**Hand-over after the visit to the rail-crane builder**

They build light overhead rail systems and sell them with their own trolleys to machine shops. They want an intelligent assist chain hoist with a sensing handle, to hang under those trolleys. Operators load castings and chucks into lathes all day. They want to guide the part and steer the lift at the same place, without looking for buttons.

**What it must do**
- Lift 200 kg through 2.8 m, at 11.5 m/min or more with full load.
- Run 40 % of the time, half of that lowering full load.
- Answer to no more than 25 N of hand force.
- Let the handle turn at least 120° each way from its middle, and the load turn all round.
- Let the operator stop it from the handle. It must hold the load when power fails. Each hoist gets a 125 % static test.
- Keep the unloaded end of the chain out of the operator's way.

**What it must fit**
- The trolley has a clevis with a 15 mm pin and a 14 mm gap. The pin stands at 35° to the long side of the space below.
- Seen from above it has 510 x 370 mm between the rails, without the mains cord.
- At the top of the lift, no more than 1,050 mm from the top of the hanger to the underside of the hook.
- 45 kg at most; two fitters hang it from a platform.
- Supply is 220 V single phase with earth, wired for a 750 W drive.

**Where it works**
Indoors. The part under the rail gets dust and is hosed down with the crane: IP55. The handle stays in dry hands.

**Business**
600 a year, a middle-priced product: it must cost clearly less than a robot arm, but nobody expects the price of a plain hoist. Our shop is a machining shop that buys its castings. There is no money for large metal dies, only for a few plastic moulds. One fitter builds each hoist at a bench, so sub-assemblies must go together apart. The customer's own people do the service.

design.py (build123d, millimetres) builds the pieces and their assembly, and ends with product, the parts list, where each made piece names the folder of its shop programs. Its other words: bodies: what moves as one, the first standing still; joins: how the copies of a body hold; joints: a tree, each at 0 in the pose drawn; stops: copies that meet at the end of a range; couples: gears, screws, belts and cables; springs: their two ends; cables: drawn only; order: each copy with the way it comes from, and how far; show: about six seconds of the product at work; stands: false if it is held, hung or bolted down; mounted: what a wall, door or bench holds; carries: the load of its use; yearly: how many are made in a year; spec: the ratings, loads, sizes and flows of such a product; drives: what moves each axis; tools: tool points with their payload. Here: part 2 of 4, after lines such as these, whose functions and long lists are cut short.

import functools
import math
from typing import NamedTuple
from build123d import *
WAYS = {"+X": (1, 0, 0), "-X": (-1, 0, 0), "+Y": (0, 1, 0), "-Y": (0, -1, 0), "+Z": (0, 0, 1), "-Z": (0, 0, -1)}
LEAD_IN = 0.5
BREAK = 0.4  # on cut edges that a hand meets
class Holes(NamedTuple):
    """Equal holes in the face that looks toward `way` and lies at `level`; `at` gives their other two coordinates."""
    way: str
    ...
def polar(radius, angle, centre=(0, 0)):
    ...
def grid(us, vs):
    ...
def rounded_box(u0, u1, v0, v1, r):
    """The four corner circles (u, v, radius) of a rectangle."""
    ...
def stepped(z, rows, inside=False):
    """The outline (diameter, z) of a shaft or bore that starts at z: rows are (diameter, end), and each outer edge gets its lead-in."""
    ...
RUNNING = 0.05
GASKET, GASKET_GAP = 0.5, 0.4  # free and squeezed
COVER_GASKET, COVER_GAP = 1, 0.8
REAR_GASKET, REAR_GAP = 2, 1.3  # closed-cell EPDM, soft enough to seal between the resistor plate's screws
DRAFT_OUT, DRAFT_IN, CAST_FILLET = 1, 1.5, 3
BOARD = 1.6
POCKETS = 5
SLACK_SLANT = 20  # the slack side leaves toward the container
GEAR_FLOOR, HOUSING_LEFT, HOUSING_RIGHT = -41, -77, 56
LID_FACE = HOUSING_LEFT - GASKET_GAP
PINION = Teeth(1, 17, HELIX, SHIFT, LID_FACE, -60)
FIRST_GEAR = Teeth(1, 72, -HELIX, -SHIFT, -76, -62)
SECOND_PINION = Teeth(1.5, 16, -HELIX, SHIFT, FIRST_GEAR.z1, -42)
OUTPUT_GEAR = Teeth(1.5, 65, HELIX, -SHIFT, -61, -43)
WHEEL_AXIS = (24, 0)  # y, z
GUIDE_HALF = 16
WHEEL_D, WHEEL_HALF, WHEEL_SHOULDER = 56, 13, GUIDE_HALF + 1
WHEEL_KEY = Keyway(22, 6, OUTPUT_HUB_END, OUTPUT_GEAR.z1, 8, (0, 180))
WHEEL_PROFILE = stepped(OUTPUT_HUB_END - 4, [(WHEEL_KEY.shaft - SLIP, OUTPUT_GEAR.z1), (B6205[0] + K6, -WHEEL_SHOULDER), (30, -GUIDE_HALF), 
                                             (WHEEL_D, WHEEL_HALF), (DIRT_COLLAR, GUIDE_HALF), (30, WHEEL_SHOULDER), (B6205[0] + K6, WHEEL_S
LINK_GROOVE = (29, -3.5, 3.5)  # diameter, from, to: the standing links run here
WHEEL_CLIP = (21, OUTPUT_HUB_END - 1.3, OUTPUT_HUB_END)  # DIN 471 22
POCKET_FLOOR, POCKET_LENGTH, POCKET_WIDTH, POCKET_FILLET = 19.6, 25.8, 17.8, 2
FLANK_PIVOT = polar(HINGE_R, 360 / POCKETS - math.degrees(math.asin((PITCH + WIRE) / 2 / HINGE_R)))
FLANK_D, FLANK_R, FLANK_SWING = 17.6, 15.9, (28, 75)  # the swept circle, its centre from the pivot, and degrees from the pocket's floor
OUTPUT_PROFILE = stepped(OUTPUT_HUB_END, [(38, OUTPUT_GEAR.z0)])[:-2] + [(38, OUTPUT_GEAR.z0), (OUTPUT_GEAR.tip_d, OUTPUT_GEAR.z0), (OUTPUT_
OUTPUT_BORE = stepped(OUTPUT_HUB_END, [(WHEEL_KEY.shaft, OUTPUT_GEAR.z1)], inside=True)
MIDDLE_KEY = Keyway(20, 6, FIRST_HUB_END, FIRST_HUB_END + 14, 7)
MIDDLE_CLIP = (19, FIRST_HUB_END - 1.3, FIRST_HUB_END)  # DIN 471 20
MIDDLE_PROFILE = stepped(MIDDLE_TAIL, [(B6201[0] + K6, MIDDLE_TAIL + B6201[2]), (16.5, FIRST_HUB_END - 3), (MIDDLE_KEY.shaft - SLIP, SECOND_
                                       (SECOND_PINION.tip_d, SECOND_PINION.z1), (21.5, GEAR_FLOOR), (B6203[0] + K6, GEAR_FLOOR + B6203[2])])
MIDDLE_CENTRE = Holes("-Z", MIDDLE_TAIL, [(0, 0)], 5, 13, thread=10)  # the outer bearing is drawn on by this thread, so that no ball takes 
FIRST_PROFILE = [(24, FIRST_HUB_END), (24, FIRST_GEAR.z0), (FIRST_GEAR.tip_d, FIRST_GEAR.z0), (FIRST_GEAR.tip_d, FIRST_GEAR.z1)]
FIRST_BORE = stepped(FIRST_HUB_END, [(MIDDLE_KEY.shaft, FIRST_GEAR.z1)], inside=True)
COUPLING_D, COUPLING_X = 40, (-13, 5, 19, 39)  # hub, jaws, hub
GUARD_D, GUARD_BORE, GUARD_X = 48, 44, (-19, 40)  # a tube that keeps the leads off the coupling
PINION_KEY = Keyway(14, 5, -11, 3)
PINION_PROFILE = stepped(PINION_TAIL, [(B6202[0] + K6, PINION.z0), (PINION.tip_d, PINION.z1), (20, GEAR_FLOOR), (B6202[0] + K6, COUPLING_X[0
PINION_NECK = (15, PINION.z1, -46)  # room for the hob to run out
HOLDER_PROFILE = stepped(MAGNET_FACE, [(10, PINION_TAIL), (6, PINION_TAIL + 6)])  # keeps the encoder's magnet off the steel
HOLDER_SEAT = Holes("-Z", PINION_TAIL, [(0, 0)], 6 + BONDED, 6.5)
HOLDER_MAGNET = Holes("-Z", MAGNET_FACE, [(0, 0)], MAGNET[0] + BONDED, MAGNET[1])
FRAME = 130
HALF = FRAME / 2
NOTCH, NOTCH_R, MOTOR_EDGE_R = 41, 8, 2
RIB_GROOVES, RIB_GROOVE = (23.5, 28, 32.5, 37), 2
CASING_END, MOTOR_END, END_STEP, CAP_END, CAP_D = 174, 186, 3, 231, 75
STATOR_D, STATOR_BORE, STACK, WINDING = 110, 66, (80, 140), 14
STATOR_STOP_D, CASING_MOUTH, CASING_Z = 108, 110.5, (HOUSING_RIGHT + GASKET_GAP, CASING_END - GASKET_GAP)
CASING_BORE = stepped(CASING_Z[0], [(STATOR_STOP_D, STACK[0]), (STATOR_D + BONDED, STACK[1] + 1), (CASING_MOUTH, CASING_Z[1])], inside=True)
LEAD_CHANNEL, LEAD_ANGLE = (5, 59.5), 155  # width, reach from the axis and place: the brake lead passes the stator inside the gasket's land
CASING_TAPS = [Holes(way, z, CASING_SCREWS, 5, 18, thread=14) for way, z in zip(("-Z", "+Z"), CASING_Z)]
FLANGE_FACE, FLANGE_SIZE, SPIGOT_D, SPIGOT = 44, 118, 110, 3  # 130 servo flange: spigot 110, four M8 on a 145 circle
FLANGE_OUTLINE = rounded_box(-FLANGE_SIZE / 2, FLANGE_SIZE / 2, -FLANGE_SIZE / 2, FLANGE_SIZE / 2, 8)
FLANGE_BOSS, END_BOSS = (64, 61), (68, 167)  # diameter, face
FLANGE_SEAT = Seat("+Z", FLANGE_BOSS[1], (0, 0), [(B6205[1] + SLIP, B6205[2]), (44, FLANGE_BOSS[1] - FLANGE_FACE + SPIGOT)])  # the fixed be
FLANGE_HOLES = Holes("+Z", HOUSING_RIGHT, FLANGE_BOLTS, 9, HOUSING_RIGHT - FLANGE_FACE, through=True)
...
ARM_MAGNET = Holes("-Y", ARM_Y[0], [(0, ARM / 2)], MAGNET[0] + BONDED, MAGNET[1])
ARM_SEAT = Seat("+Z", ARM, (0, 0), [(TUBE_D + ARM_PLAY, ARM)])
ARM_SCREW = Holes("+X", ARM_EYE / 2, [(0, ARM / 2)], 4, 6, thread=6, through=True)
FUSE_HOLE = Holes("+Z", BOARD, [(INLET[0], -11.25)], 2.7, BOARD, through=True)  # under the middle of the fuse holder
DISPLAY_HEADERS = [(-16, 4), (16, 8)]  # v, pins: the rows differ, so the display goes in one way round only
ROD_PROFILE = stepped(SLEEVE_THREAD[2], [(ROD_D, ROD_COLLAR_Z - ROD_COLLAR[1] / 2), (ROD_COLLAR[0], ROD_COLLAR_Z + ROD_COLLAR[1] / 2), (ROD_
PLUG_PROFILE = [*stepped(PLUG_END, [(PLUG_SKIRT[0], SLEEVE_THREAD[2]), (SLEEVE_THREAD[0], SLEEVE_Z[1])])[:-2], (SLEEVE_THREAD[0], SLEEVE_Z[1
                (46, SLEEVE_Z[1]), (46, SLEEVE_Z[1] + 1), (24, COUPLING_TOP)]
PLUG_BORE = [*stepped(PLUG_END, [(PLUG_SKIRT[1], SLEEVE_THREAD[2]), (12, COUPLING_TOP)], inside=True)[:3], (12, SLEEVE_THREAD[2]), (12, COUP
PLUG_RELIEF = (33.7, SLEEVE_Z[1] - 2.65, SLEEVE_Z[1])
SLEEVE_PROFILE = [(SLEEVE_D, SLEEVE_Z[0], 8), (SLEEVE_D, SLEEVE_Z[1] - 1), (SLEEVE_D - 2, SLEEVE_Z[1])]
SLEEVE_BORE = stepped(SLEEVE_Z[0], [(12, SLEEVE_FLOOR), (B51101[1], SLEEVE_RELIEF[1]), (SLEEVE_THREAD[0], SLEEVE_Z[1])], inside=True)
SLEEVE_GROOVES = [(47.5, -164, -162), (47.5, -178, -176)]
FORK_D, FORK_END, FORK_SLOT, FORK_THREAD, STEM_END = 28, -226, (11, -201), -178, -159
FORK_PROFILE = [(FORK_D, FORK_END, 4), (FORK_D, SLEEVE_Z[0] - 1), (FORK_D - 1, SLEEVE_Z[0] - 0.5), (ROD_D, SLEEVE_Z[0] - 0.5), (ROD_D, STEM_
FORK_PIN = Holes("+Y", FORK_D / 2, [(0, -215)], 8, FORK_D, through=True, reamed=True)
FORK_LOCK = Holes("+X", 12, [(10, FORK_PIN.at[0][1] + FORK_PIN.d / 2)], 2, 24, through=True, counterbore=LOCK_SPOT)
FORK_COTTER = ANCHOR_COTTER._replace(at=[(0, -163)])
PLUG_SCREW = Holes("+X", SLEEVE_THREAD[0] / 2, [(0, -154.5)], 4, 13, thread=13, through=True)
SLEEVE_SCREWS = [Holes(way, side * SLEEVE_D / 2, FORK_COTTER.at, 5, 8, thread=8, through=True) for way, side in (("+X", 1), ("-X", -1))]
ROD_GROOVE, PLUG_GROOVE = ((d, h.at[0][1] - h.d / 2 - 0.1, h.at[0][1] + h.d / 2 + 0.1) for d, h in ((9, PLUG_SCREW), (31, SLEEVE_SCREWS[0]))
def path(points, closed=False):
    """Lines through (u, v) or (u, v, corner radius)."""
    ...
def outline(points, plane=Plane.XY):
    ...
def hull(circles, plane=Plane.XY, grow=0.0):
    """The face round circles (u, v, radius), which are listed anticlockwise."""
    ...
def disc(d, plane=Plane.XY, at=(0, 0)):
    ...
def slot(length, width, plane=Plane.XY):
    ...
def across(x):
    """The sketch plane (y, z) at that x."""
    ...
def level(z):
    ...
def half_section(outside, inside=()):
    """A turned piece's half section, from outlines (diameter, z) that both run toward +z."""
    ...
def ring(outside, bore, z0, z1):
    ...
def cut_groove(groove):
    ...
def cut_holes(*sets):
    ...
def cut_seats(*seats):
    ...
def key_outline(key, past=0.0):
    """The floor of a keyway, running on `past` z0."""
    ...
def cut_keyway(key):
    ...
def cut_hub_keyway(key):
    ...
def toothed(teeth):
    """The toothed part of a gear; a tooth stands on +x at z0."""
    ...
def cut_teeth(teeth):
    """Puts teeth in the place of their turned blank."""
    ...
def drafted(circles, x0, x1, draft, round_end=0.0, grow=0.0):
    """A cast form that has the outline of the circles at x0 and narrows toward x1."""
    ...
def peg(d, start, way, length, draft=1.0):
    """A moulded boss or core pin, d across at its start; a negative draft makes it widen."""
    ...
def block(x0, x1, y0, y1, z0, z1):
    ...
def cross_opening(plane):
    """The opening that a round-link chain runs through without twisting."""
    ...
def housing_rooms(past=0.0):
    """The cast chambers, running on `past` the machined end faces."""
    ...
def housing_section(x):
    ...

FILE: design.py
def make_housing():
    with BuildPart() as housing:
        extrude(housing_section(HOUSING_LEFT), HOUSING_RIGHT - HOUSING_LEFT, dir=(1, 0, 0))
        extrude(hull(CHAIN_POCKET, across(-GUIDE_HALF)), HOUSING_RIGHT + GUIDE_HALF, dir=(1, 0, 0), mode=Mode.SUBTRACT)
        extrude(hull(MOTOR_RECESS, across(RECESS_FLOOR)), HOUSING_RIGHT - RECESS_FLOOR, dir=(1, 0, 0), mode=Mode.SUBTRACT)
        ends = housing.faces().sort_by(Axis.X)
        chamfer(ends[0].edges() + ends[-1].edges(), BREAK)
        add(housing_rooms(), mode=Mode.SUBTRACT)
        extrude(disc(OUTPUT_ROOM_D, across(HOUSING_LEFT), WHEEL_AXIS), GEAR_FLOOR - HOUSING_LEFT, dir=(1, 0, 0), mode=Mode.SUBTRACT)
        cut_seats(SPIGOT_SEAT, WHEEL_SEAT, MIDDLE_SEAT, PINION_SEAT, GUARD_SEAT, LUG_SEAT)
        cut_holes(HOUSING_LID, HOUSING_DOWELS, HOUSING_COVER, HOUSING_COVER_DOWELS, DUCT, HOUSING_GUIDE, HOUSING_MOTOR, HOUSING_REAR, EARTH_HOLE, TETHER_HOLE, MAINS_HOLE,
                  HOUSING_RESISTOR, HOUSING_LUG, CHAIN_HOLES, HOUSING_ENTRY, HOUSING_BRACKET, HOUSING_SENSORS, SENSOR_LEADS, COIL_SOCKET, COIL_CLIP_HOLE)
    return housing.part


def lid_casting(stock=0.0):
    """The lid before boring, with `stock` on its joint face and board posts."""
    with BuildPart() as lid:
        add(drafted(LID_OUTLINE, LID_FACE + stock, LID_FACE - LID, DRAFT_IN, 1.5, stock * math.tan(math.radians(DRAFT_IN))))
        for y, z, r, face in LID_BOSSES:
            add(drafted([(y, z, r)], LID_FACE - LID, face - stock * (face == LID_BOSS_FACE), DRAFT_IN))
        fillet([e for w in lid.faces().filter_by_position(Axis.X, LID_FACE - LID - 0.01, LID_FACE - LID + 0.01).sort_by(SortBy.AREA)[-1].inner_wires() for e in w.edges()], 2)
    return lid.part


def lid_slot():
    first, second = (Vector(LID_FACE, *p) for p in LID_DOWELS)
    return slot(*LID_SLOT, Plane(second, x_dir=first - second, z_dir=(1, 0, 0)))


def make_gear_lid():
    with BuildPart() as lid:
        add(lid_casting())
        add(block(LID_BOSS_FACE, LID_FACE, FRONT, BACK, -LID_HALF, LID_HALF), mode=Mode.INTERSECT)
        cut_seats(LID_MIDDLE_SEAT, LID_PINION_SEAT, LID_RECESS)
        cut_holes(LID_HOLES, LID_DOWEL_HOLE, LID_BOARD_HOLES)
        extrude(lid_slot(), LID, dir=(-1, 0, 0), mode=Mode.SUBTRACT)
    return lid.part


def make_lid_gasket():
    with BuildPart() as gasket:
        with BuildSketch(across(HOUSING_LEFT)):
            add(hull([(y, z, min(r, LID_HALF - abs(z))) for y, z, r in LID_OUTLINE]))
            add(hull([(*WHEEL_AXIS, OUTPUT_ROOM_D / 2), *GEAR_CHAMBER[1:]]), mode=Mode.SUBTRACT)
            with Locations(*LID_SCREWS, *LID_DOWELS):
                Circle(LID_HOLES.d / 2, mode=Mode.SUBTRACT)
        extrude(amount=-GASKET)
    return gasket.part


def cover_plan(inset=0.0, mouth=COVER_FACE - COVER_FLANGE, draft=DRAFT_OUT):
    """The cover seen from above, from its mouth round the cut corners; `inset` gives the room inside."""
    end, corner, radius = (COVER_FLOOR, COVER_CORNER - 4, CAST_FILLET) if inset else (COVER_END, COVER_CORNER, 2)
    lean = (mouth - end - corner) * math.tan(math.radians(draft))
    front, back = FRONT + COVER_LEDGE + inset, BACK - COVER_LEDGE - inset
    return [(mouth, back), (end + corner, back - lean, radius), (end, back - lean - corner, radius),
            (end, front + lean + corner, radius), (end + corner, front + lean, radius), (mouth, front)]


def flanged_plan(face=COVER_FACE):
    """The cover's outline from above, with the flange that ends at `face`."""
    walls, slope = cover_plan(), math.tan(math.radians(DRAFT_OUT))
    rims = [[(face, y + out * (face - COVER_FACE) * slope), (walls[0][0], y - out * COVER_FLANGE * slope, 2)] for y, out in ((BACK, 1), (FRONT, -1))]
    return [*rims[0], (*walls[0], CAST_FILLET), *walls[1:-1], (*walls[-1], CAST_FILLET), *rims[1][::-1]]


def cover_side(mouth, end, z0, z1, draft):
    """A wedge that is z0 to z1 high at its mouth and gives the cover's top and bottom their draft."""
    lean = (mouth - end) * math.tan(math.radians(draft))
    return Solid.extrude(outline([(mouth, z0), (mouth, z1), (end, z1 - lean), (end, z0 + lean)], Plane.XZ.offset(200)), (0, 400, 0))


def cover_room(stock=0.0):
    """The cored room, with `stock` on the joint face and on the pad."""
    mouth, (rim, deep) = COVER_FACE + stock, COVER_RIM
    more = (mouth - COVER_FACE) * math.tan(math.radians(DRAFT_IN))
    with BuildPart() as room:
        extrude(outline(cover_plan(COVER_WALL - more, mouth, DRAFT_IN)), 100, both=True)
        add(cover_side(mouth, COVER_END, COVER_Z[0] + COVER_WALL - more, COVER_Z[1] - COVER_WALL + more, DRAFT_IN), mode=Mode.INTERSECT)
        fillet([e for f in room.faces().filter_by(lambda f: abs(f.normal_at().Z) > 0.9) for e in f.edges() if e.center().X < mouth - 1], CAST_FILLET - 0.5)
        for side in (-1, 1):
            section = [(mouth + 1, side * rim), (COVER_FACE - deep, side * rim, CAST_FILLET), (COVER_FACE - 2 * deep, side * (rim + deep)), (mouth + 1, side * (rim + deep))]
            extrude(outline(section, Plane.XZ), BACK, both=True, mode=Mode.SUBTRACT)
        add(drafted(SINK, COVER_FLOOR - 1, SINK_FACE + stock, DRAFT_IN), mode=Mode.SUBTRACT)
        radius, length = COVER_BOSS
        for y, z in (*COVER_EARTH.at, *COVER_TETHER.at):
            add(drafted([(y, z, radius), (y + 2 * radius, z, radius)], COVER_FACE - length, mouth + 1, DRAFT_IN), mode=Mode.SUBTRACT)
    return room.part


def make_drive_cover():
    with BuildPart() as cover:
        extrude(outline(flanged_plan(), level(COVER_Z[0])), COVER_Z[1] - COVER_Z[0], dir=(0, 0, 1))
        chamfer([e for f in cover.faces().filter_by(Axis.Z) for e in f.edges() if e.center().X < COVER_FACE - 1], EDGE)
        chamfer(cover.faces().sort_by(Axis.X)[-1].edges().filter_by(lambda e: e.length > COVER_FLANGE), BREAK)
        add(cover_room(), mode=Mode.SUBTRACT)
        extrude([hull(cut, across(COVER_FACE)) for cut in MOUTH_CUTS], 1.5 * COVER_RIM[1], dir=(-1, 0, 0), mode=Mode.SUBTRACT)
        cut_holes(COVER_HOLES, COVER_DOWEL_HOLES, DRIVE_MOUNTS, SUPPLY_MOUNTS, COVER_EARTH, COVER_TETHER)
    return cover.part


def make_cover_gasket():
    with BuildPart() as gasket:
        with BuildSketch(across(HOUSING_LEFT)):
            add(hull(rounded_box(FRONT + 0.3, BACK - 0.3, -HALF, HALF + 0.2, 3)))
            add(hull(rounded_box(FRONT + COVER_LEDGE + COVER_WALL, BACK - COVER_LEDGE - COVER_WALL, -COVER_MOUTH, COVER_MOUTH, 8)), mode=Mode.SUBTRACT)
            for holes in (COVER_HOLES, COVER_DOWEL_HOLES):
                with Locations(*holes.at):
                    Circle(holes.d / 2, mode=Mode.SUBTRACT)
        extrude(amount=-COVER_GASKET)
    return gasket.part


def make_resistor_plate():
    with BuildPart() as plate:
        extrude(hull(REAR_OUTLINE, across(REAR_FACE)), REAR_PLATE, dir=(1, 0, 0))
        cut_holes(Holes("-X", REAR_FACE, HOUSING_REAR.at, 4.5, REAR_PLATE, through=True), REAR_STUD, REAR_GLAND)
    return plate.part


def make_plate_gasket():
    with BuildPart() as gasket:
        with BuildSketch(across(HOUSING_RIGHT)):
            add(hull(REAR_OUTLINE))
            add(hull(WIRING_CHAMBER), mode=Mode.SUBTRACT)
            with Locations(*HOUSING_REAR.at):
                Circle(4.5 / 2, mode=Mode.SUBTRACT)
        extrude(amount=REAR_GASKET)
    return gasket.part


def make_lug():
    with BuildPart() as lug:
        revolve(half_section(LUG_PROFILE), Axis.Z)
        extrude(outline(BLADE_OUTLINE, Plane.YZ), BLADE / 2, both=True)
        cut_holes(LUG_HOLES, LUG_EYE, LUG_EYE._replace(way="-X", level=-BLADE / 2))
    return lug.part


# ======== Gears and chain drive
def make_pinion_shaft():
    with BuildPart() as shaft:
        revolve(half_section(PINION_PROFILE), Axis.Z)
        cut_groove(PINION_NECK)
        cut_keyway(PINION_KEY)
        cut_holes(HOLDER_SEAT)
        cut_teeth(PINION)
    return shaft.part


def make_magnet_holder():
    return make_turned(HOLDER_PROFILE, holes=[HOLDER_MAGNET])


def make_coupling_guard():
    return make_ring(GUARD_D, GUARD_BORE, *GUARD_X)


def make_intermediate_shaft():
    with BuildPart() as shaft:
        revolve(half_section(MIDDLE_PROFILE), Axis.Z)
        cut_groove(MIDDLE_CLIP)
        cut_keyway(MIDDLE_KEY)
        cut_holes(MIDDLE_CENTRE)
        cut_teeth(SECOND_PINION)
    return shaft.part


def make_gear(profile, bore, teeth, key):
    with BuildPart() as gear:
        revolve(half_section([p for p in profile if p[0] < teeth.tip_d]), Axis.Z)
        add(toothed(teeth), clean=False)
        revolve(half_section(bore), Axis.Z, mode=Mode.SUBTRACT, clean=False)
        cut_hub_keyway(key)
    return gear.part


def make_first_gear():
    return make_gear(FIRST_PROFILE, FIRST_BORE, FIRST_GEAR, MIDDLE_KEY)


def make_output_gear():
    return make_gear(OUTPUT_PROFILE, OUTPUT_BORE, OUTPUT_GEAR, WHEEL_KEY)


def make_chain_wheel():
    """The flat links lie in the pockets, the first of which looks toward +x."""
    pocket = Solid.extrude(slot(POCKET_LENGTH, POCKET_WIDTH, across(POCKET_FLOOR)), (WHEEL_D / 2, 0, 0))
    pocket = pocket.fillet(POCKET_FILLET, pocket.faces().sort_by(Axis.X)[0].edges())
    pivot, (first, last) = Axis((*FLANK_PIVOT, 0), WAYS["+Z"]), FLANK_SWING
    flank = Solid.revolve(disc(FLANK_D, across(FLANK_PIVOT[0]), (FLANK_PIVOT[1] - FLANK_R, 0)).rotate(pivot, first), last - first, pivot)
    with BuildPart() as wheel:
        revolve(half_section(WHEEL_PROFILE), Axis.Z)
        cut_groove(LINK_GROOVE)
        cut_groove(WHEEL_CLIP)
        with PolarLocations(0, POCKETS):
            for cut in (pocket, flank, flank.mirror(Plane.XZ)):
                add(cut, mode=Mode.SUBTRACT)
        cut_keyway(WHEEL_KEY)
    return wheel.part


def slack_line(z, aside=0.0):
    """Where the slack side passes that height, `aside` of its middle toward the rear."""
    y0, z0 = polar(WHEEL_AXIS[0] + aside, SLACK_SLANT, WHEEL_AXIS)
    return y0 + (z0 - z) * math.tan(math.radians(SLACK_SLANT)), z


def standing_way(plane):
    """The shallow way round the wheel for the standing links, which also takes the stripper."""
    half, low = STANDING_WAY[0] / 2, GUIDE_BOX[2] - 12
    edge = [(-half, low), (-half, 0), polar(WHEEL_AXIS[0] + half, 90, WHEEL_AXIS), polar(WHEEL_AXIS[0] + half, SLACK_SLANT, WHEEL_AXIS), slack_line(low, half)]
    return plane * Face(Wire([Edge.make_line(*edge[:2]), Edge.make_three_point_arc(*edge[1:4]), Edge.make_line(*edge[3:]), Edge.make_line(edge[4], edge[0])]))


def flat_ways(plane):
    """The two deep ways for the flat links, from the wheel's room out through the bottom."""
    r, low, high = FLAT_WAY[0] / 2, GUIDE_BOX[2] - 8, polar(WHEEL_AXIS[0], SLACK_SLANT, WHEEL_AXIS)
    return [hull([(*a, r), (*b, r)], plane) for a, b in (((0, 0), (0, low)), (high, slack_line(low)))]


def funnels(plane):
    """The flared mouths of those ways, whose slopes turn a link into one way or the other."""
    high, low = GUIDE_BOX[2] + FUNNEL[0], GUIDE_BOX[2] - FUNNEL[1]
    return [hull([(*a, FLAT_WAY[0] / 2), (*b, FUNNEL[2])], plane) for a, b in (((0, high), (0, low)), (slack_line(high), slack_line(low)))]


def guide_holes(way):
    plain = [Holes(way, 0, at, like.d, GUIDE_HALF, through=True) for at, like in zip((GUIDE_SCREWS, STRIPPER_PINS), STRIPPER_HOLES)]
    return [*plain, Holes(way, 0, GUIDE_PULLERS, 6, GUIDE_HALF, thread=GUIDE_HALF, through=True)]


def make_inner_guide():
    with BuildPart() as guide:
        extrude(hull(GUIDE_OUTLINE, Plane.YZ), GUIDE_HALF, dir=(-1, 0, 0))
        extrude(standing_way(Plane.YZ), STANDING_WAY[1], dir=(-1, 0, 0), mode=Mode.SUBTRACT)
        extrude(flat_ways(Plane.YZ), FLAT_WAY[1], dir=(-1, 0, 0), mode=Mode.SUBTRACT)
        extrude(funnels(Plane.YZ), FLAT_WAY[1], dir=(-1, 0, 0), mode=Mode.SUBTRACT)
        cut_seats(WHEEL_ROOM)
        cut_holes(*guide_holes("+X"))
    return guide.part


def make_outer_guide():
    with BuildPart() as guide:
        add(make_inner_guide())
        mirror(about=Plane.YZ, mode=Mode.REPLACE)
    return guide.part


def make_stripper():
    """Its nose stands in the wheel's groove and peels the slack side off."""
    half, nose = STANDING_WAY[0] / 2, -9
    with BuildPart() as stripper:
        with BuildSketch(Plane.YZ):
            Polygon((half, GUIDE_BOX[2]), slack_line(GUIDE_BOX[2], -half), slack_line(nose + 5, -half), (WHEEL_AXIS[0], nose), (half, nose), align=None)
            with Locations(WHEEL_AXIS):
                Circle(STRIPPER_NOSE_R, mode=Mode.SUBTRACT)
        extrude(amount=STRIPPER / 2, both=True)
        cut_holes(*STRIPPER_HOLES)
    return stripper.part


def make_bearing_plate():
    with BuildPart() as plate:
        extrude(hull(GUIDE_OUTLINE, across(GUIDE_HALF)), PLATE_END - GUIDE_HALF, dir=(1, 0, 0))
        chamfer(plate.faces().filter_by(Axis.X).edges(), LEAD_IN)
        cut_seats(PLATE_SEAT)
        cut_holes(PLATE_HOLES, PLATE_THREADS)
    return plate.part


def cross_arms(z, grow=0.0):
    return [slot(CROSS[0] + 2 * grow, CROSS[1] + 2 * grow, level(z).rotated((0, 0, a))) for a in (0, 90)]


def make_entry_plate():
    with BuildPart() as plate:
        extrude(hull(ENTRY_OUTLINE, level(-HALF)), ENTRY, dir=(0, 0, -1))
        extrude(cross_opening(level(-HALF)), ENTRY, dir=(0, 0, -1), mode=Mode.SUBTRACT)
        for z, inward, size in ENTRY_FLARES:
            for arm in zip(cross_arms(z, size), cross_arms(z + inward * size)):
                loft(arm, ruled=True, mode=Mode.SUBTRACT)
        cut_holes(ENTRY_HOLES)
    return plate.part


# ======== Motor
def motor_outline(plane=Plane.XY, ribbed=False):
    """The square frame with a notch at each corner for a flange bolt."""
    side = [(HALF, -NOTCH, MOTOR_EDGE_R)]
    for v in sorted([*RIB_GROOVES, *(-g for g in RIB_GROOVES)]) if ribbed else ():
        side += [(HALF, v - RIB_GROOVE / 2), (HALF - RIB_GROOVE, v - RIB_GROOVE / 2, 0.5), (HALF - RIB_GROOVE, v + RIB_GROOVE / 2, 0.5), (HALF, v + RIB_GROOVE / 2)]
    side += [(HALF, NOTCH, MOTOR_EDGE_R), (NOTCH, NOTCH, NOTCH_R)]
    return outline([(*polar(math.hypot(*p[:2]), math.degrees(math.atan2(p[1], p[0])) + a), *p[2:]) for a in range(0, 360, 90) for p in side], plane)


def casing_section():
    """The extrusion, before it is bored."""
    with BuildSketch() as section:
        add(motor_outline(ribbed=True))
        Circle(STATOR_STOP_D / 2 - 0.75, mode=Mode.SUBTRACT)
        add(hull(rounded_box(50, LEAD_CHANNEL[1], -LEAD_CHANNEL[0] / 2, LEAD_CHANNEL[0] / 2, 2)).rotate(Axis.Z, LEAD_ANGLE), mode=Mode.SUBTRACT)
    return section.face()


def make_motor_casing():
    with BuildPart() as casing:
        extrude(level(CASING_Z[0]) * casing_section(), CASING_Z[1] - CASING_Z[0], dir=(0, 0, 1))
        revolve(half_section(CASING_BORE), Axis.Z, mode=Mode.SUBTRACT)
        cut_holes(*CASING_TAPS)
    return casing.part


def make_round_gasket(outside, holes):
    with BuildPart() as gasket:
        with BuildSketch():
            add(outside)
            Circle(CASING_MOUTH / 2, mode=Mode.SUBTRACT)
            with Locations(*holes.at):
                Circle(holes.d / 2, mode=Mode.SUBTRACT)
        extrude(amount=GASKET)
    return gasket.part


def make_casing_gasket():
    return make_round_gasket(motor_outline(), END_TIES)


def make_motor_gasket():
    return make_round_gasket(hull(FLANGE_OUTLINE), FLANGE_HOLES)


def make_motor_flange():
    with BuildPart() as flange:
        extrude(hull(FLANGE_OUTLINE, level(FLANGE_FACE)), HOUSING_RIGHT - FLANGE_FACE, dir=(0, 0, 1))
        revolve(half_section(stepped(FLANGE_FACE - SPIGOT, [(SPIGOT_D - RUNNING, FLANGE_FACE + 1)])), Axis.Z)
        revolve(half_section(stepped(HOUSING_RIGHT - 1, [(STATOR_STOP_D - RUNNING, HOUSING_RIGHT + SPIGOT)])), Axis.Z)
        extrude(disc(FLANGE_BOSS[0], level(HOUSING_RIGHT)), FLANGE_BOSS[1] - HOUSING_RIGHT, dir=(0, 0, 1))
        cut_seats(FLANGE_SEAT)
        cut_holes(FLANGE_HOLES, FLANGE_TIES, FLANGE_LEADS, FLANGE_EARTH)
    return flange.part

def make_motor_end_plate():
    with BuildPart() as plate:
        extrude(motor_outline(level(CASING_END)), MOTOR_END - CASING_END, dir=(0, 0, 1))
        chamfer(plate.faces().sort_by(Axis.Z)[-1].edges(), 1)
        add([block(-HALF, HALF, *sorted((side * NOTCH, side * FRAME)), MOTOR_END - END_STEP, MOTOR_END) for side in (-1, 1)], mode=Mode.SUBTRACT)
        revolve(half_section(stepped(CASING_END - SPIGOT, [(CASING_MOUTH - RUNNING, CASING_END + 1)])), Axis.Z)
        extrude(disc(END_BOSS[0], level(END_BOSS[1])), CASING_END - END_BOSS[1], dir=(0, 0, 1))
        cut_seats(END_SEAT, CAP_SEAT)
        cut_holes(END_TIES, END_BRAKE, END_LEAD)
    return plate.part


def make_motor_shaft():
    with BuildPart() as shaft:
        revolve(half_section(MOTOR_PROFILE), Axis.Z)
        cut_groove(BRAKE_CLIP)
        cut_keyway(MOTOR_KEY)
        cut_keyway(BRAKE_KEY)
    return shaft.part


def make_brake_cap():
    with BuildPart() as cap:
        revolve(half_section(CAP_PROFILE, CAP_BORE), Axis.Z)
        cut_holes(CAP_HOLES)
    return cap.part


# ======== Container and limit stops
def tub_form(inset=0.0, past=0.0):
    """The container's outer form, or with `inset` a form inside its wall that runs `past` the rim."""
    lean = math.tan(math.radians(TUB_DRAFT))
    with BuildPart() as tub:
        for z in (TUB_TOP + past, TUB_BOTTOM + inset):
            less = 2 * (inset + (TUB_TOP - z) * lean)
            with BuildSketch(Plane((0, sum(TUB_Y) / 2, z))):
                Rectangle(TUB_WIDTH - less, TUB_Y[1] - TUB_Y[0] - less)
        loft(ruled=True)
        fillet(tub.edges().group_by(Axis.Z)[0].sort_by(Axis.Y)[0], TUB_NOSE_R - inset)
        fillet([e for e in tub.edges() if e.center().Z < TUB_TOP - 1 and (abs(e.center().X) > 1 or e.center().Y > sum(TUB_Y) / 2)], TUB_EDGE_R - inset)
    return tub.part


def tub_tab():
    """One of the two tabs that the container hangs by, blended into the rim."""
    half, lean = TAB_WIDTH / 2, (TAB_TOP - TUB_TOP) * math.tan(math.radians(TAB_DRAFT))
    side = [(half + 2 * TAB_ROOT_R, TUB_TOP - 1), (half + 2 * TAB_ROOT_R, TUB_TOP), (half, TUB_TOP, TAB_ROOT_R), (half - lean, TAB_TOP)]
    with BuildPart() as tab:
        with BuildSketch(level(TUB_TOP)):
            Rectangle(TUB_WIDTH, TUB_WALL)
        extrude(amount=TAB_TOP - TUB_TOP, taper=TAB_DRAFT)
        extrude(outline([*side, *((-x, *rest) for x, *rest in side[::-1])], Plane.XZ), TUB_WALL, both=True, mode=Mode.INTERSECT)
    return tab.part


def tub_moulding():
    radius, sunk = TUB_RIB
    lean = (TUB_TOP - TUB_BOTTOM - sunk) * math.tan(math.radians(TUB_DRAFT))
    run = Plane.YZ * Wire(path([(TUB_Y[0] + sunk, TUB_TOP + 0.5), (TUB_Y[0] + sunk + lean, TUB_BOTTOM + sunk, TUB_NOSE_R - sunk),
                                (TUB_Y[1] - sunk - lean, TUB_BOTTOM + sunk, TUB_EDGE_R - sunk), (TUB_Y[1] - sunk, TUB_TOP + 0.5)]))
    rib = Solid.sweep(disc(2 * radius, Plane(run @ 0, z_dir=run % 0)), run)
    with BuildPart() as tub:
        add(tub_form(past=1))
        with GridLocations(TUB_RIB_PITCH, 0, TUB_RIBS, 1):
            add(rib)
        split(bisect_by=level(TUB_TOP), keep=Keep.BOTTOM)
        for y, out in zip(TUB_Y, (-1, 1)):
            with BuildSketch(Plane((0, y, TUB_TOP))):
                Rectangle(TUB_BAND[0], 2 * TUB_BAND[2])
            extrude(amount=-TUB_BAND[1], taper=TUB_DRAFT)
            add(tub_tab().moved(Pos(0, y - out * TUB_WALL / 2)))
            for x, (z, thick) in grid(GUSSETS, ((TAB_TOP - 2, 1.6), (TUB_TOP - 14, 1.6))):
                loft([outline([(x - w / 2, y - out * 1.5), (x + w / 2, y - out * 1.5), (x + w / 2, y + out * reach), (x - w / 2, y + out * reach)], level(height))
                      for w, reach, height in ((2.2, 3, TUB_TOP), (thick, -1, z))])
        add(tub_form(TUB_WALL), mode=Mode.SUBTRACT)
    return tub.part


def make_chain_container():
    with BuildPart() as tub:
        add(tub_moulding())
        cut_holes(*TUB_HOLES, TUB_DRAINS)
    return tub.part


def make_container_bracket():
    (front, back), low, t = BRACKET_Y, -HALF - BRACKET_LEG, BRACKET
    section = [(front, low), (front, -HALF, BRACKET_R + t), (back, -HALF, BRACKET_R + t), (back, low),
               (back - t, low), (back - t, -HALF - t, BRACKET_R), (front + t, -HALF - t, BRACKET_R), (front + t, low)]
    with BuildPart() as bracket:
        extrude(outline(section, Plane.YZ), TAB_WIDTH / 2, both=True)
        extrude(hull(BRACKET_WINDOW, level(-HALF)), t, dir=(0, 0, -1), mode=Mode.SUBTRACT)
        cut_holes(BRACKET_HOLES, Holes("-Y", front, TUB_HOLES[0].at, CLINCH_HOLE, back - front, through=True))
    return bracket.part


def make_stop_collar():
    with BuildPart() as collar:
        revolve(half_section(COLLAR_PROFILE), Axis.Z)
        extrude(cross_opening(Plane.XY), COLLAR, both=True, mode=Mode.SUBTRACT)
        cut_holes(COLLAR_PINS)
    return collar.part


def make_turned(outside, inside=(), grooves=(), holes=()):
    with BuildPart() as piece:
        revolve(half_section(outside, inside), Axis.Z)
        for groove in grooves:
            cut_groove(groove)
        cut_holes(*holes)
    return piece.part


def make_limit_ring():
    return make_turned(RING_PROFILE, RING_BORE)


def make_spring(outside, wire, length):
    with BuildPart() as spring:
        revolve(ring(outside, outside - 2 * wire, 0, length), Axis.Z)
    return spring.part


def make_buffer_spring():
    return make_spring(*BUFFER)


# ======== Handle
def head_form(side, inset=0.0):
    """The front (side -1) or rear (1) half of the head; with `inset`, a form inside its wall."""
    rows = [HEAD_RUNS[0][0], *(row for run in HEAD_RUNS for row in run[1:])]
    normals = [Vector(a[0] - b[0], b[2] - a[2]).normalized() for a, b in zip(rows, rows[1:])]

    def section(row):
        k = rows.index(row)
        a, b = normals[max(k - 1, 0)], normals[min(k, len(normals) - 1)]
        move = (a + b) * (inset / (1 + a.dot(b)))
        z, r = (HEAD_TOP if row == rows[-1] else row[0] + move.Y), row[2] + move.X
        ends, crown = [(row[1] - r, 0, z), (row[1] + r, 0, z)], (row[1], side * r * (1 - math.tan(math.radians(SHELL_DRAFT))), z)
        return Wire([Edge.make_three_point_arc(ends[0], crown, ends[1]), Edge.make_line(ends[1], ends[0])])

    with BuildPart() as form:
        add([Solid.make_loft([section(row) for row in run]) for run in HEAD_RUNS])
        if side < 0:
            front = [(y + inset, z) for y, z in PANEL_SIDE]
            extrude(outline([*front, (2 * PANEL_Y, front[-1][1]), (2 * PANEL_Y, front[0][1])], Plane.YZ), HEAD_TOP, both=True, mode=Mode.SUBTRACT)
    return form.part


def shell_ribs(side):
    """What holds the chassis in either shell."""
    thinner = RIM_D / 2 * math.tan(math.radians(0.6))
    with BuildPart() as ribs:
        for bore, z0, z1 in ((RIM_GROOVE[0] + 0.3, RIM_GROOVE[1] + 0.15, RIM_GROOVE[2] - 0.15), (RIM_D, RIM_Z + 0.5, RIM_Z + 2.5)):
            extrude(outline([(0, z0 + thinner), (side * 1.25 * RIM_D / 2, z0 - thinner / 4), (side * 1.25 * RIM_D / 2, z1 + thinner / 4), (0, z1 - thinner)], Plane.YZ), RIM_D, both=True)
            extrude(disc(bore, level(z0 - 1)), z1 - z0 + 2, dir=(0, 0, 1), mode=Mode.SUBTRACT)
        add(head_form(side, SHELL_WALL / 2), mode=Mode.INTERSECT)
    return ribs.part


def shell_openings():
    """The round openings on the parting, for the grip and the chassis."""
    return [Solid.make_cylinder(d / 2, z1 - z0, level(z0)) for d, z0, z1 in ((NECK_HOLE, 0, 9), (RIM_D + 0.1, RIM_GROOVE[2], HEAD_TOP))]


def collars(*sets, inside=False):
    """Moulded collars round holes that lie along the pull: their part that stands outside the wall, or the part inside."""
    flip = {"-Y": "+Y", "+Y": "-Y"}
    return [peg(h.d + 2 * COLLAR_WALL, p, h.way if inside else flip[h.way], h.depth, -0.6) for h in sets for p in h.points(-h.depth * inside)]


def core_pins(*sets):
    """The cavity's pins for those holes."""
    return [peg(h.d, p, "+Y" if h.way == "-Y" else "-Y", h.depth + 2, 0.5) for h in sets for p in h.points(1)]


def button_wells(grow=0.0):
    """The flat seats of the three buttons in the shoulder."""
    return [peg(h.d + 2 * (BUTTON_WELL + grow), p, "-Y", 20, -0.6) for h in (STOP_HOLE, BUTTON_HOLES) for p in h.points(-grow)]


def pad(x0, x1, z0, z1, y0, y1, y_true):
    """A moulded block along the pull, which widens from y0 to y1 and has the sizes given at y_true."""
    more = [(y - y_true) * math.copysign(math.tan(math.radians(0.6)), y1 - y0) for y in (y0, y1)]
    return Solid.make_loft([outline([(x0 - m, z0 - m), (x1 + m, z0 - m), (x1 + m, z1 + m), (x0 - m, z1 + m)], Plane.XZ.offset(-y)).outer_wire()
                            for y, m in zip((y0, y1), more)], ruled=True)


def display_window():
    """The window, with its bevel opening to the front."""
    faces = [hull(rounded_box(PANEL_X - WINDOW[0] / 2, PANEL_X + WINDOW[0] / 2, DISPLAY_Z - WINDOW[1] / 2, DISPLAY_Z + WINDOW[1] / 2, 1), Plane.XZ.offset(-y), grow)
             for y, grow in ((PANEL_Y + SHELL_WALL, 0), (PANEL_Y - 1, WINDOW_BEVEL))]
    return Solid.make_loft([f.outer_wire() for f in faces], ruled=True)


def make_front_shell():
    posts = [(PANEL_X + x, HANDLE_BOARD_Y, DISPLAY_Z + z) for x, z in HANDLE_BOARD_HOLES]
    with BuildPart() as bosses:
        add([*(peg(SHELL_BOSS, (x, BOSS_JOINT, z), "-Y", 60, -0.6) for x, z in SHELL_SCREWS), *(peg(5.6, p, "-Y", 20, -1) for p in posts), *collars(CLIP_HOLE, inside=True)])
        add([peg(h.d + 2 * (BUTTON_WELL + COLLAR_WALL), p, "-Y", 25, -0.6) for h in (STOP_HOLE, BUTTON_HOLES) for p in h.points(-h.depth)])
        add([peg(2.3, p, "-Y", 20, 0.5) for p in posts], mode=Mode.SUBTRACT)
        add(head_form(-1, SHELL_WALL / 2), mode=Mode.INTERSECT)
        add([peg(SHELL_BOSS, (x, BOSS_JOINT, z), "+Y", BOSS_SPIGOT) for x, z in SHELL_SCREWS])
        add([peg(SHELL_PILOT[0], (x, BOSS_JOINT + BOSS_SPIGOT, z), "-Y", SHELL_PILOT[1], 0.5) for x, z in SHELL_SCREWS], mode=Mode.SUBTRACT)
    with BuildPart() as shell:
        add([head_form(-1), *collars(*FRONT_HOLES)])
        add(head_form(-1, SHELL_WALL), mode=Mode.SUBTRACT)
        add([bosses.part, shell_ribs(-1)])
        add([*shell_openings(), display_window(), *button_wells(), *core_pins(*FRONT_HOLES)], mode=Mode.SUBTRACT)
    return shell.part


def rear_wells(grow=0.0):
    """The wells for the heads of the shell's screws."""
    return [peg(SHELL_WELL + 2 * grow, (x, WELL_FLOOR - grow, z), "+Y", 70, -0.6) for x, z in SHELL_SCREWS]


def rear_room():
    """The room inside the rear shell, round the two ribs that guide the magnet arm and their rounded roots."""
    with BuildPart() as room:
        add(head_form(1, SHELL_WALL))
        add([pad(x, x + ARM_RIB, *ARM_RIB_Z, ARM_RIB_Y, ARM_RIB_Y + 16, ARM_RIB_Y) for x in (ARM_WIDTH / 2 + 0.25, -ARM_WIDTH / 2 - 0.25 - ARM_RIB)], mode=Mode.SUBTRACT)
        fillet([e for w in room.faces().sort_by(Axis.Y)[-1].inner_wires() for e in w.edges()], ARM_RIB_ROOT)
    return room.part


def presence_bay(wall=0.0):
    """The presence sensor's pocket behind the neck, open toward the parting; with `wall`, its outside."""
    (x, y), floor, (width, behind, height) = PRESENCE_HOLE.at[0], PRESENCE_HOLE.level + PRESENCE_HOLE.depth - wall, PRESENCE_BAY
    return pad(x - width / 2 - wall, x + width / 2 + wall, floor, floor + height, y + behind + wall, 0, y - 5 if wall else y + 5)


def rear_moulding():
    with BuildPart() as bosses:
        add([*(peg(SHELL_WELL + 3.6, (x, BOSS_JOINT, z), "+Y", 70, -0.6) for x, z in SHELL_SCREWS), *collars(*REAR_HOLES, inside=True)])
        add(head_form(1, SHELL_WALL / 2) + block(-70, 70, BOSS_JOINT - 1, 0, 10, HEAD_TOP), mode=Mode.INTERSECT)
    with BuildPart() as shell:
        add([head_form(1), *collars(*REAR_HOLES), presence_bay(SHELL_WALL)])
        add([rear_room(), presence_bay()], mode=Mode.SUBTRACT)
        add([bosses.part, shell_ribs(1)])
        add([*shell_openings(), *rear_wells(), *core_pins(*REAR_HOLES)], mode=Mode.SUBTRACT)
        add([peg(SHELL_BOSS + 0.3, (x, BOSS_JOINT, z), "+Y", BOSS_SPIGOT) for x, z in SHELL_SCREWS], mode=Mode.SUBTRACT)
        cut_holes(Holes("+Y", WELL_FLOOR, SHELL_SCREWS, 3.8, WELL_FLOOR - BOSS_JOINT, through=True))
    return shell.part


def make_rear_shell():
    with BuildPart() as shell:
        add(rear_moulding())
        cut_holes(PRESENCE_HOLE)
    return shell.part


def swivel_way(plane):
    """Its round ends meet the anchor's pin when the handle has swung each way."""
    play = 2 * math.degrees(math.asin((SWIVEL_WAY[0] - SWIVEL_PIN[0]) / 4 / SWIVEL_R))
    with BuildSketch() as way:
        SlotArc(Edge.make_three_point_arc(*(polar(SWIVEL_R, side * (SWIVEL_SWING - play) - 90) for side in (-1, 0, 1))), SWIVEL_WAY[0])
    return plane * way.face()


def make_handle_chassis():
    with BuildPart() as chassis:
        add(make_turned(CHASSIS_PROFILE, CHASSIS_BORE, [RIM_GROOVE], [TOP_SOCKET, RIM_SCREW, BELL_ACCESS]))
        extrude(swivel_way(level(HEAD_TOP)), SWIVEL_WAY[1], dir=(0, 0, -1), mode=Mode.SUBTRACT)
    return chassis.part


def make_cell_stud():
    return make_turned(STUD_PROFILE, grooves=[STUD_RELIEF], holes=[STUD_HOLES])


def make_slotted(profile, slot_box, *holes):
    with BuildPart() as piece:
        revolve(half_section(profile), Axis.Z)
        add(block(*slot_box), mode=Mode.SUBTRACT)
        cut_holes(*holes)
    return piece.part


def make_chain_anchor():
    return make_slotted(ANCHOR_PROFILE, (-ANCHOR_SLOT[0] / 2, ANCHOR_SLOT[0] / 2, -ANCHOR_D, ANCHOR_D, ANCHOR_SLOT[1], ANCHOR_TOP), ANCHOR_PIN, ANCHOR_LOCK, ANCHOR_COTTER, SWIVEL_HOLE)


def make_hook_fork():
    return make_slotted(FORK_PROFILE, (-FORK_D, FORK_D, -FORK_SLOT[0] / 2, FORK_SLOT[0] / 2, FORK_END, FORK_SLOT[1]), FORK_PIN, FORK_LOCK, FORK_COTTER)


def load_pin(hole, lock):
    """The outline and the groove of the pin for that hole."""
    middle = hole.depth / 2 + lock.at[0][0]
    return stepped(0, [(hole.d - RUNNING, hole.depth)]), [(hole.d - lock.d - 2 * RUNNING, middle - PIN_GROOVE / 2, middle + PIN_GROOVE / 2)]


def make_anchor_pin():
    profile, grooves = load_pin(ANCHOR_PIN, ANCHOR_LOCK)
    return make_turned(profile, grooves=grooves)


def make_hook_pin():
    profile, grooves = load_pin(FORK_PIN, FORK_LOCK)
    return make_turned(profile, grooves=grooves)


def make_load_rod():
    return make_turned(ROD_PROFILE, grooves=[ROD_GROOVE])


def make_grip_tube():
    return make_turned(TUBE_PROFILE, TUBE_INSIDE)


def make_grip_bush():
    return make_turned(BUSH_PROFILE, BUSH_BORE)


def make_grip_spring():
    return make_spring(*GRIP_SPRING)


def make_grip():
    with BuildPart() as grip:
        revolve(half_section(GRIP_PROFILE, [(TUBE_D, GRIP_PROFILE[0][1]), (TUBE_D, GRIP_PROFILE[-1][1])]), Axis.Z)
        for d, z in GRIP_RINGS:
            with Locations((0, 0, z)):
                Torus(d / 2 + 0.2, 0.8, mode=Mode.SUBTRACT)
    return grip.part


def arm_outline(plane=Plane.XY):
    with BuildSketch() as arm:
        Circle(ARM_EYE / 2)
        add(hull(rounded_box(-ARM_WIDTH / 2, ARM_WIDTH / 2, *ARM_Y, 1)))
        fillet(arm.vertices().filter_by(lambda v: abs(v.Y) < ARM_EYE / 2 and abs(v.X) < ARM_WIDTH), 6)
    return plane * arm.face()


def make_magnet_arm():
    """Carries the grip's magnet past the Hall sensor; its tail runs between two ribs of the rear shell."""
    with BuildPart() as arm:
        extrude(arm_outline(), ARM, dir=(0, 0, 1))
        cut_seats(ARM_SEAT, ARM_SEAT._replace(way="-Z", level=0))
        cut_holes(ARM_MAGNET, ARM_SCREW)
    return arm.part


def make_coupling_plug():
    return make_turned(PLUG_PROFILE, PLUG_BORE, [PLUG_RELIEF, PLUG_GROOVE], [PLUG_SCREW])


def make_coupling_sleeve():
    return make_turned(SLEEVE_PROFILE, SLEEVE_BORE, SLEEVE_GROOVES, SLEEVE_SCREWS)


# ======== Circuit boards
def make_board(size, holes):
    with BuildPart() as board:
        with BuildSketch():
            RectangleRounded(*size, 2)
            with Locations(*holes):
                Circle(3.2 / 2, mode=Mode.SUBTRACT)
        extrude(amount=BOARD)
    return board.part


def make_interface_board():
    with BuildPart() as board:
        add(make_board(INTERFACE_SIZE, INTERFACE_HOLES))
        cut_holes(FUSE_HOLE)
    return board.part


def make_encoder_board():
    return make_board(ENCODER_SIZE, ENCODER_HOLES)


def make_handle_board():
    return make_board(HANDLE_BOARD_SIZE, HANDLE_BOARD_HOLES)


# ======== Bought parts
HEX_KEY = {3: 2.5, 4: 3, 5: 4, 6: 5, 8: 6}
CAP_HEAD = {3: 5.5, 4: 7, 5: 8.5, 6: 10, 8: 13}
CLINCH_SHANK = 0.9
ELBOW = (14, 12, 19, 26)  # M12 plug: nut, body, height of the outlet, its reach
SOCKET_FLANGE, SOCKET_NOSE, SOCKET_THREAD = 3, 8, 10
CLIP_CABLE, CLIP_RISE, CLIP_STRIP = 4, 8, 0.8
DRIVE_DEPTH, SUPPLY_TAPS = 72, Holes("-Z", 0, SUPPLY_HOLES, 3, 6, thread=5)
CASTLE, COTTER = (10, 15), 16  # DIN 935 M12: height to the slots and in all; its pin's length
SENSOR_GLAND, RESISTOR_GLAND = (SENSOR_LEADS.d, 11, 15, 3.1), (12, 15, 22, 5.1)  # thread, flats, height, bore
THRUST_WASHER = 2.6
EARTH_TAB, EARTH_WASHER, EARTH_BARREL = 0.8, 0.5, (14, 0, 2.2)


def hexagon(flats, z):
    return outline([polar(flats / math.sqrt(3), 60 * k) for k in range(6)], level(z))


def shank(d, length):
    tip = min(0.12 * d, 0.6)
    return [(d - 2 * tip, -length), (d, tip - length), (d, 0)]


def make_screw(profile, flats, depth):
    with BuildPart() as screw:
        revolve(half_section(profile), Axis.Z)
        extrude(hexagon(flats, profile[-1][1]), depth, dir=(0, 0, -1), mode=Mode.SUBTRACT)
    return screw.part


@functools.cache
def make_cap_screw(d, length):
    return make_screw([*shank(d, length), (CAP_HEAD[d], 0), (CAP_HEAD[d], 0.9 * d), (0.9 * CAP_HEAD[d], d)], HEX_KEY[d], 0.55 * d)


def make_countersunk_screw(d, length):
    return make_screw([*shank(d, length)[:2], (d, -0.62 * d), (2.24 * d, 0)], 0.6 * d, 0.44 * d)


def make_button_screw(d, length):
    return make_screw([*shank(d, length), (1.9 * d, 0), (1.9 * d, 0.08 * d), (1.7 * d, 0.25 * d), (1.3 * d, 0.43 * d), (0.8 * d, 0.55 * d)], 0.6 * d, 0.33 * d)


def make_set_screw(d, length):
    return make_screw(shank(d, length), d / 2, 0.39 * length)


def make_tapping_screw(d, length):
    with BuildPart() as screw:
        revolve(half_section([(0.2 * d, -length), (d, 0.8 * d - length), (d, 0), (1.9 * d, 0), (1.9 * d, 0.48 * d), (1.24 * d, 0.83 * d)]), Axis.Z)
        with Locations((0, 0, 0.83 * d)), PolarLocations(0, 2, angular_range=180):
            Box(d, 0.22 * d, 0.9 * d, mode=Mode.SUBTRACT)
    return screw.part


def make_nut(d, flats, height):
    bevel = min(0.1 * d, 0.25 * height)
    with BuildPart() as nut:
        extrude(hexagon(flats, 0), height, dir=(0, 0, 1))
        revolve(half_section([(flats, 0), (1.17 * flats, bevel), (1.17 * flats, height - bevel), (flats, height)], [(d, 0), (d, height)]), Axis.Z, mode=Mode.INTERSECT)
    return nut.part


def make_castle_nut():
    with BuildPart() as nut:
        add(make_nut(12, 18, CASTLE[0]))
        revolve(ring(16, 12, *CASTLE), Axis.Z)
        with Locations((0, 0, sum(CASTLE) / 2)), PolarLocations(0, 3, angular_range=180):
            Box(18, 3.5, CASTLE[1] - CASTLE[0], mode=Mode.SUBTRACT)
    return nut.part


def make_dowel(d, length):
    return make_turned([(0.8 * d, 0), (d, 0.1 * d), (d, length - 0.1 * d), (0.8 * d, length)])


def make_ring(outside, bore, z0, z1):
    return make_turned([(outside, z0), (outside, z1)], [(bore, z0), (bore, z1)])


def make_bearing(bore, outside, width):
    """Inner and outer ring of a sealed ball bearing."""
    parting = bore + 0.32 * (outside - bore)
    return make_ring(parting, bore, 0, width), make_turned([(outside - 0.6, 0), (outside, 0.3), (outside, width - 0.3), (outside - 0.6, width)], [(parting + 0.4, 0), (parting + 0.4, width)])


def make_thrust_bearing(bore, outside, height):
    """The housing washer on z = 0, and the shaft washer with its balls."""
    ball = height - 2 * THRUST_WASHER
    with BuildPart() as rolling:
        revolve(ring(outside - 0.4, bore, height - THRUST_WASHER, height), Axis.Z)
        revolve(ring(outside - 1, bore + 1, height / 2 - 0.5, height / 2 + 0.5), Axis.Z)
        with Locations((0, 0, height / 2 + 0.1)), PolarLocations((bore + outside) / 4, 10):
            Sphere(ball / 2 + 0.1)
    return make_ring(outside, bore + 1, 0, THRUST_WASHER), rolling.part


def make_shaft_seal(bore, outside, width):
    """Its open side, toward the grease, is on z = 0."""
    with BuildPart() as seal:
        revolve(outline([(outside / 2, 0), (outside / 2, width), (bore / 2 + 0.6, width), (bore / 2 + 0.6, width / 2), (bore / 2, 1.5), (bore / 2 + 0.8, 0.6),
                         (bore / 2 + 2, 0.6), (bore / 2 + 2, width - 1.5), (outside / 2 - 1.5, width - 1.5), (outside / 2 - 1.5, 0)], Plane.XZ), Axis.Z)
    return seal.part


def make_circlip(groove):
    d, z0, z1 = groove
    with BuildPart() as clip:
        with BuildSketch():
            with Locations((-0.5, 0)):
                Circle(d / 2 + 2)
            with Locations(*grid([d / 2 + 1.6], (-2.6, 2.6))):
                Circle(2)
                Circle(0.8, mode=Mode.SUBTRACT)
            Circle(d / 2, mode=Mode.SUBTRACT)
            Rectangle(d, 1.6, align=(Align.MIN, Align.CENTER), mode=Mode.SUBTRACT)
        extrude(amount=z1 - z0 - 0.1)
    return clip.part


def make_key(key):
    with BuildPart() as piece:
        extrude(key_outline(key, key.run_out), key.width, dir=(1, 0, 0))
        if key.run_out:
            split(bisect_by=level(key.z0), keep=Keep.TOP)
    return piece.part


def make_o_ring(bore, cord):
    with BuildPart() as seal:
        Torus((bore + cord) / 2, cord / 2)
    return seal.part


def coupling_jaws(first, z0):
    return [outline([polar(r, first + 120 * k + a) for r, a in ((12, -17), (19, -21), (19.9, 0), (19, 21), (12, 17))], level(z0)) for k in range(3)]


def make_coupling_hub(key, z0, z1, jaws_from, first):
    with BuildPart() as hub:
        revolve(ring(COUPLING_D, key.shaft, z0, z1), Axis.Z)
        cut_hub_keyway(key)
        extrude(coupling_jaws(first, jaws_from), COUPLING_X[2] - COUPLING_X[1] - 1, dir=(0, 0, 1))
    return hub.part


def make_coupling_spider():
    with BuildPart() as spider:
        revolve(ring(COUPLING_D - 3, 10, *COUPLING_X[1:3]), Axis.Z)
        extrude(coupling_jaws(60, COUPLING_X[1]) + coupling_jaws(0, COUPLING_X[1]), COUPLING_X[2] - COUPLING_X[1], dir=(0, 0, 1), mode=Mode.SUBTRACT)
    return spider.part


def make_stator():
    with BuildPart() as stator:
        revolve(ring(STATOR_D, STATOR_BORE, *STACK), Axis.Z)
        for z in STACK:
            out = WINDING if z == STACK[1] else -WINDING
            revolve(outline([(STATOR_BORE / 2 + 2, z), (STATOR_D / 2 - 5, z), (STATOR_D / 2 - 5, z + out, 6), (STATOR_BORE / 2 + 2, z + out, 6)], Plane.XZ), Axis.Z)
    return stator.part


def make_rotor():
    with BuildPart() as rotor:
        revolve(ring(STATOR_BORE - 1.2, ROTOR_BORE, *STACK), Axis.Z)
        with Locations((0, 0, sum(STACK) / 2)), PolarLocations(STATOR_BORE / 2, 10):
            Box(7, 3, STACK[1] - STACK[0], mode=Mode.SUBTRACT)
    return rotor.part


BRAKE_BACK = BRAKE_FACE + BRAKE_LENGTH
BRAKE_DISC = (BRAKE_FACE + 4, BRAKE_FACE + 10)
BRAKE_HOLES = Holes("+Z", BRAKE_BACK, END_BRAKE.at, 4.5, BRAKE_LENGTH, through=True)
BRAKE_TAPS = Holes("+Z", BRAKE_BACK, CAP_HOLES.at, 3, 11, thread=10)


def make_brake():
    """Friction plate, three spacers, armature and magnet."""
    with BuildPart() as brake:
        revolve(ring(BRAKE_D, 30, BRAKE_FACE, BRAKE_BACK), Axis.Z)
        extrude(disc(BRAKE_D, level(BRAKE_DISC[0])), BRAKE_DISC[1] - BRAKE_DISC[0], dir=(0, 0, 1), mode=Mode.SUBTRACT)
        extrude([disc(7.5, level(BRAKE_DISC[0]), p) for p in BRAKE_HOLES.at], BRAKE_DISC[1] - BRAKE_DISC[0], dir=(0, 0, 1))
        cut_groove((BRAKE_D - 4, BRAKE_DISC[1] + 5, BRAKE_DISC[1] + 5.5))
        cut_holes(BRAKE_HOLES, BRAKE_TAPS, END_LEAD._replace(level=BRAKE_DISC[1] + 8, depth=18))
    return brake.part


def make_brake_disc():
    with BuildPart() as rotor:
        revolve(ring(24, BRAKE_KEY.shaft, *BRAKE_HUB), Axis.Z)
        revolve(ring(48, 24, BRAKE_DISC[0] + 0.15, BRAKE_DISC[1] - 0.15), Axis.Z)
        cut_hub_keyway(BRAKE_KEY)
    return rotor.part


def make_servo_drive():
    """An open-frame drive: heat plate, power module, and the power and control boards on posts."""
    w, h = DRIVE_SIZE
    with BuildPart() as drive:
        add([block(-w / 2, w / 2, -h / 2, h / 2, 0, 10), block(-35, 35, -22, 22, 10, 24)])
        for z in (24, 58):
            add(block(2 - w / 2, w / 2 - 2, 2 - h / 2, h / 2 - 2, z, z + BOARD))
        extrude([hexagon(5.5, 10).moved(Pos(*p)) for p in grid((-58, 58), (-44, 44))], 48, dir=(0, 0, 1))
        extrude([disc(25, level(24 + BOARD), (x, 26)) for x in (-30, 0, 30)], 30, dir=(0, 0, 1))
        add([block(-40, -12, -38, -12, 25, 47), block(10, 30, -36, -20, 25, 41), block(-10, 10, -10, 10, 59, 61.5)])
        add([block(-74, -20, y - 6, y + 6, 59, DRIVE_DEPTH) for y in (-32, 32)] + [block(16, 74, y - 5, y + 5, 59, DRIVE_DEPTH) for y in (-32, 32)])
        cut_holes(Holes("-Z", 0, DRIVE_HOLES, 4, 10, thread=10, through=True))
    return drive.part


def make_power_supply():
    w, h, deep = SUPPLY_SIZE
    with BuildPart() as supply:
        add([block(-w / 2, w / 2, -h / 2, h / 2, 0, deep - 14), block(-w / 2, 0, -h / 2 + 4, h / 2 - 40, deep - 14, deep)])
        with Locations((w / 2, 0, 36)), GridLocations(0, 9, 1, 9):
            Box(2, 3, 44, mode=Mode.SUBTRACT)
        cut_holes(SUPPLY_TAPS)
    return supply.part

def make_braking_resistor():
    w, length, high = RESISTOR_SIZE
    with BuildPart() as resistor:
        add([block(-w / 2, w / 2, -length / 2, length / 2, 0, high), block(-w / 2 + 10, w / 2 - 10, -length / 2 - 12, length / 2 + 12, 0, RESISTOR_FOOT)])
        with Locations((0, 0, high)), GridLocations(7, 0, 9, 1):
            Box(3.5, length, 14, mode=Mode.SUBTRACT)
        cut_holes(Holes("+Z", RESISTOR_FOOT, RESISTOR_FEET, 4.5, RESISTOR_FOOT, through=True))
    return resistor.part


def make_mains_gland():
    with BuildPart() as gland:
        revolve(half_section([(MAINS_HOLE.d, -8), (MAINS_HOLE.d, 0), (19, 0), (19, 7), (24, 7), (24, 20), (17, 28)]), Axis.Z)
        for z, high in ((0, 4), (8, 10)):
            extrude(hexagon(24, z), high, dir=(0, 0, 1))
        Cylinder(4.6, 60, mode=Mode.SUBTRACT)
    return gland.part


def make_small_gland(d, flats, height, bore):
    with BuildPart() as gland:
        revolve(half_section([(d, -8), (d, 5), (flats - 0.5, 5), (flats - 0.5, height - 2), (d - 1, height)]), Axis.Z)
        for z, high in ((0, 3.5), (5.5, 0.4 * height)):
            extrude(hexagon(flats, z), high, dir=(0, 0, 1))
        Cylinder(bore / 2, 3 * height, mode=Mode.SUBTRACT)
    return gland.part


def make_limit_sensor():
    with BuildPart() as sensor:
        extrude(hull(rounded_box(-SENSOR[0] / 2, SENSOR[0] / 2, -SENSOR[1] / 2, SENSOR[1] / 2, 1.5)), SENSOR[2], dir=(0, 0, 1))
        cut_holes(Holes("+Z", SENSOR[2], grid(SENSOR_HOLES, [0]), 3.2, SENSOR[2], through=True))
    return sensor.part


def make_socket():
    """M12 panel socket; its M10 x 1 thread points to -z."""
    with BuildPart() as socket:
        revolve(half_section([(10, -SOCKET_THREAD), (10, 0), (12, 0), (12, SOCKET_FLANGE + SOCKET_NOSE)]), Axis.Z)
        extrude(hexagon(12.5, 0), SOCKET_FLANGE, dir=(0, 0, 1))
    return socket.part


def make_elbow_plug():
    """M12 right-angle plug as it sits on its socket; the outlet points to +x."""
    nut, body, high, reach = ELBOW
    with BuildPart() as plug:
        revolve(half_section([(nut, SOCKET_FLANGE + 0.5), (nut, SOCKET_FLANGE + SOCKET_NOSE + 1.5), (body + 0.6, SOCKET_FLANGE + SOCKET_NOSE + 2), (body + 0.6, high + body / 2 + 0.5, 2)]), Axis.Z)
        add(Location(Plane((0, 0, high), z_dir=(1, 0, 0))) * Solid.revolve(half_section([(body, 0), (body, reach - 5), (body - 3, reach)]), 360, Axis.Z))
        extrude(disc(12), SOCKET_FLANGE + SOCKET_NOSE, dir=(0, 0, 1), mode=Mode.SUBTRACT)
    return plug.part


def make_cable_clip(cable_d, screw):
    """A P-clip: its screw hole is at the origin, and its loop lies toward +y."""
    with BuildPart() as clip:
        with BuildSketch(Plane.YZ):
            with Locations((CLIP_RISE, cable_d / 2 + CLIP_STRIP)):
                Circle(cable_d / 2 + CLIP_STRIP)
            with Locations((-5, 0)):
                Rectangle(CLIP_RISE + 5, 2 * CLIP_STRIP, align=Align.MIN)
            with Locations((CLIP_RISE, cable_d / 2 + CLIP_STRIP + 0.05)):
                Circle(cable_d / 2, mode=Mode.SUBTRACT)
        extrude(amount=6, both=True)
        chamfer(clip.edges().filter_by(Axis.Z).group_by(Axis.Y)[0], 3)
        Cylinder(screw / 2 + 0.15, 10, mode=Mode.SUBTRACT)
    return clip.part


def make_stop_button():
    with BuildPart() as button:
        revolve(half_section([(14, -30), (14, -16), (16, -16), (16, 0), (20, 0), (20, 2), (14, 2), (14, 7), (21, 7), (21, 14, 3), (13, 15), (12, 14.5)]), Axis.Z)
    return button.part


def make_push_button():
    return make_turned([(10, -24), (10, -16), (12, -16), (12, 0), (14, 0), (14, 1), (11, 2), (9.4, 2), (9.4, 1.2), (9, 1.2), (9, 3.5, 0.6)])


def make_display():
    """The glass is on z = 0, and two pin headers reach back to the board."""
    with BuildPart() as display:
        add(block(-DISPLAY[0] / 2, DISPLAY[0] / 2, -DISPLAY[1] / 2, DISPLAY[1] / 2, -DISPLAY[2], 0))
        add([block(-1.27 * pins, 1.27 * pins, y - 1.25, y + 1.25, PANEL_Y + SHELL_WALL - HANDLE_BOARD_Y, -DISPLAY[2]) for y, pins in DISPLAY_HEADERS])
    return display.part
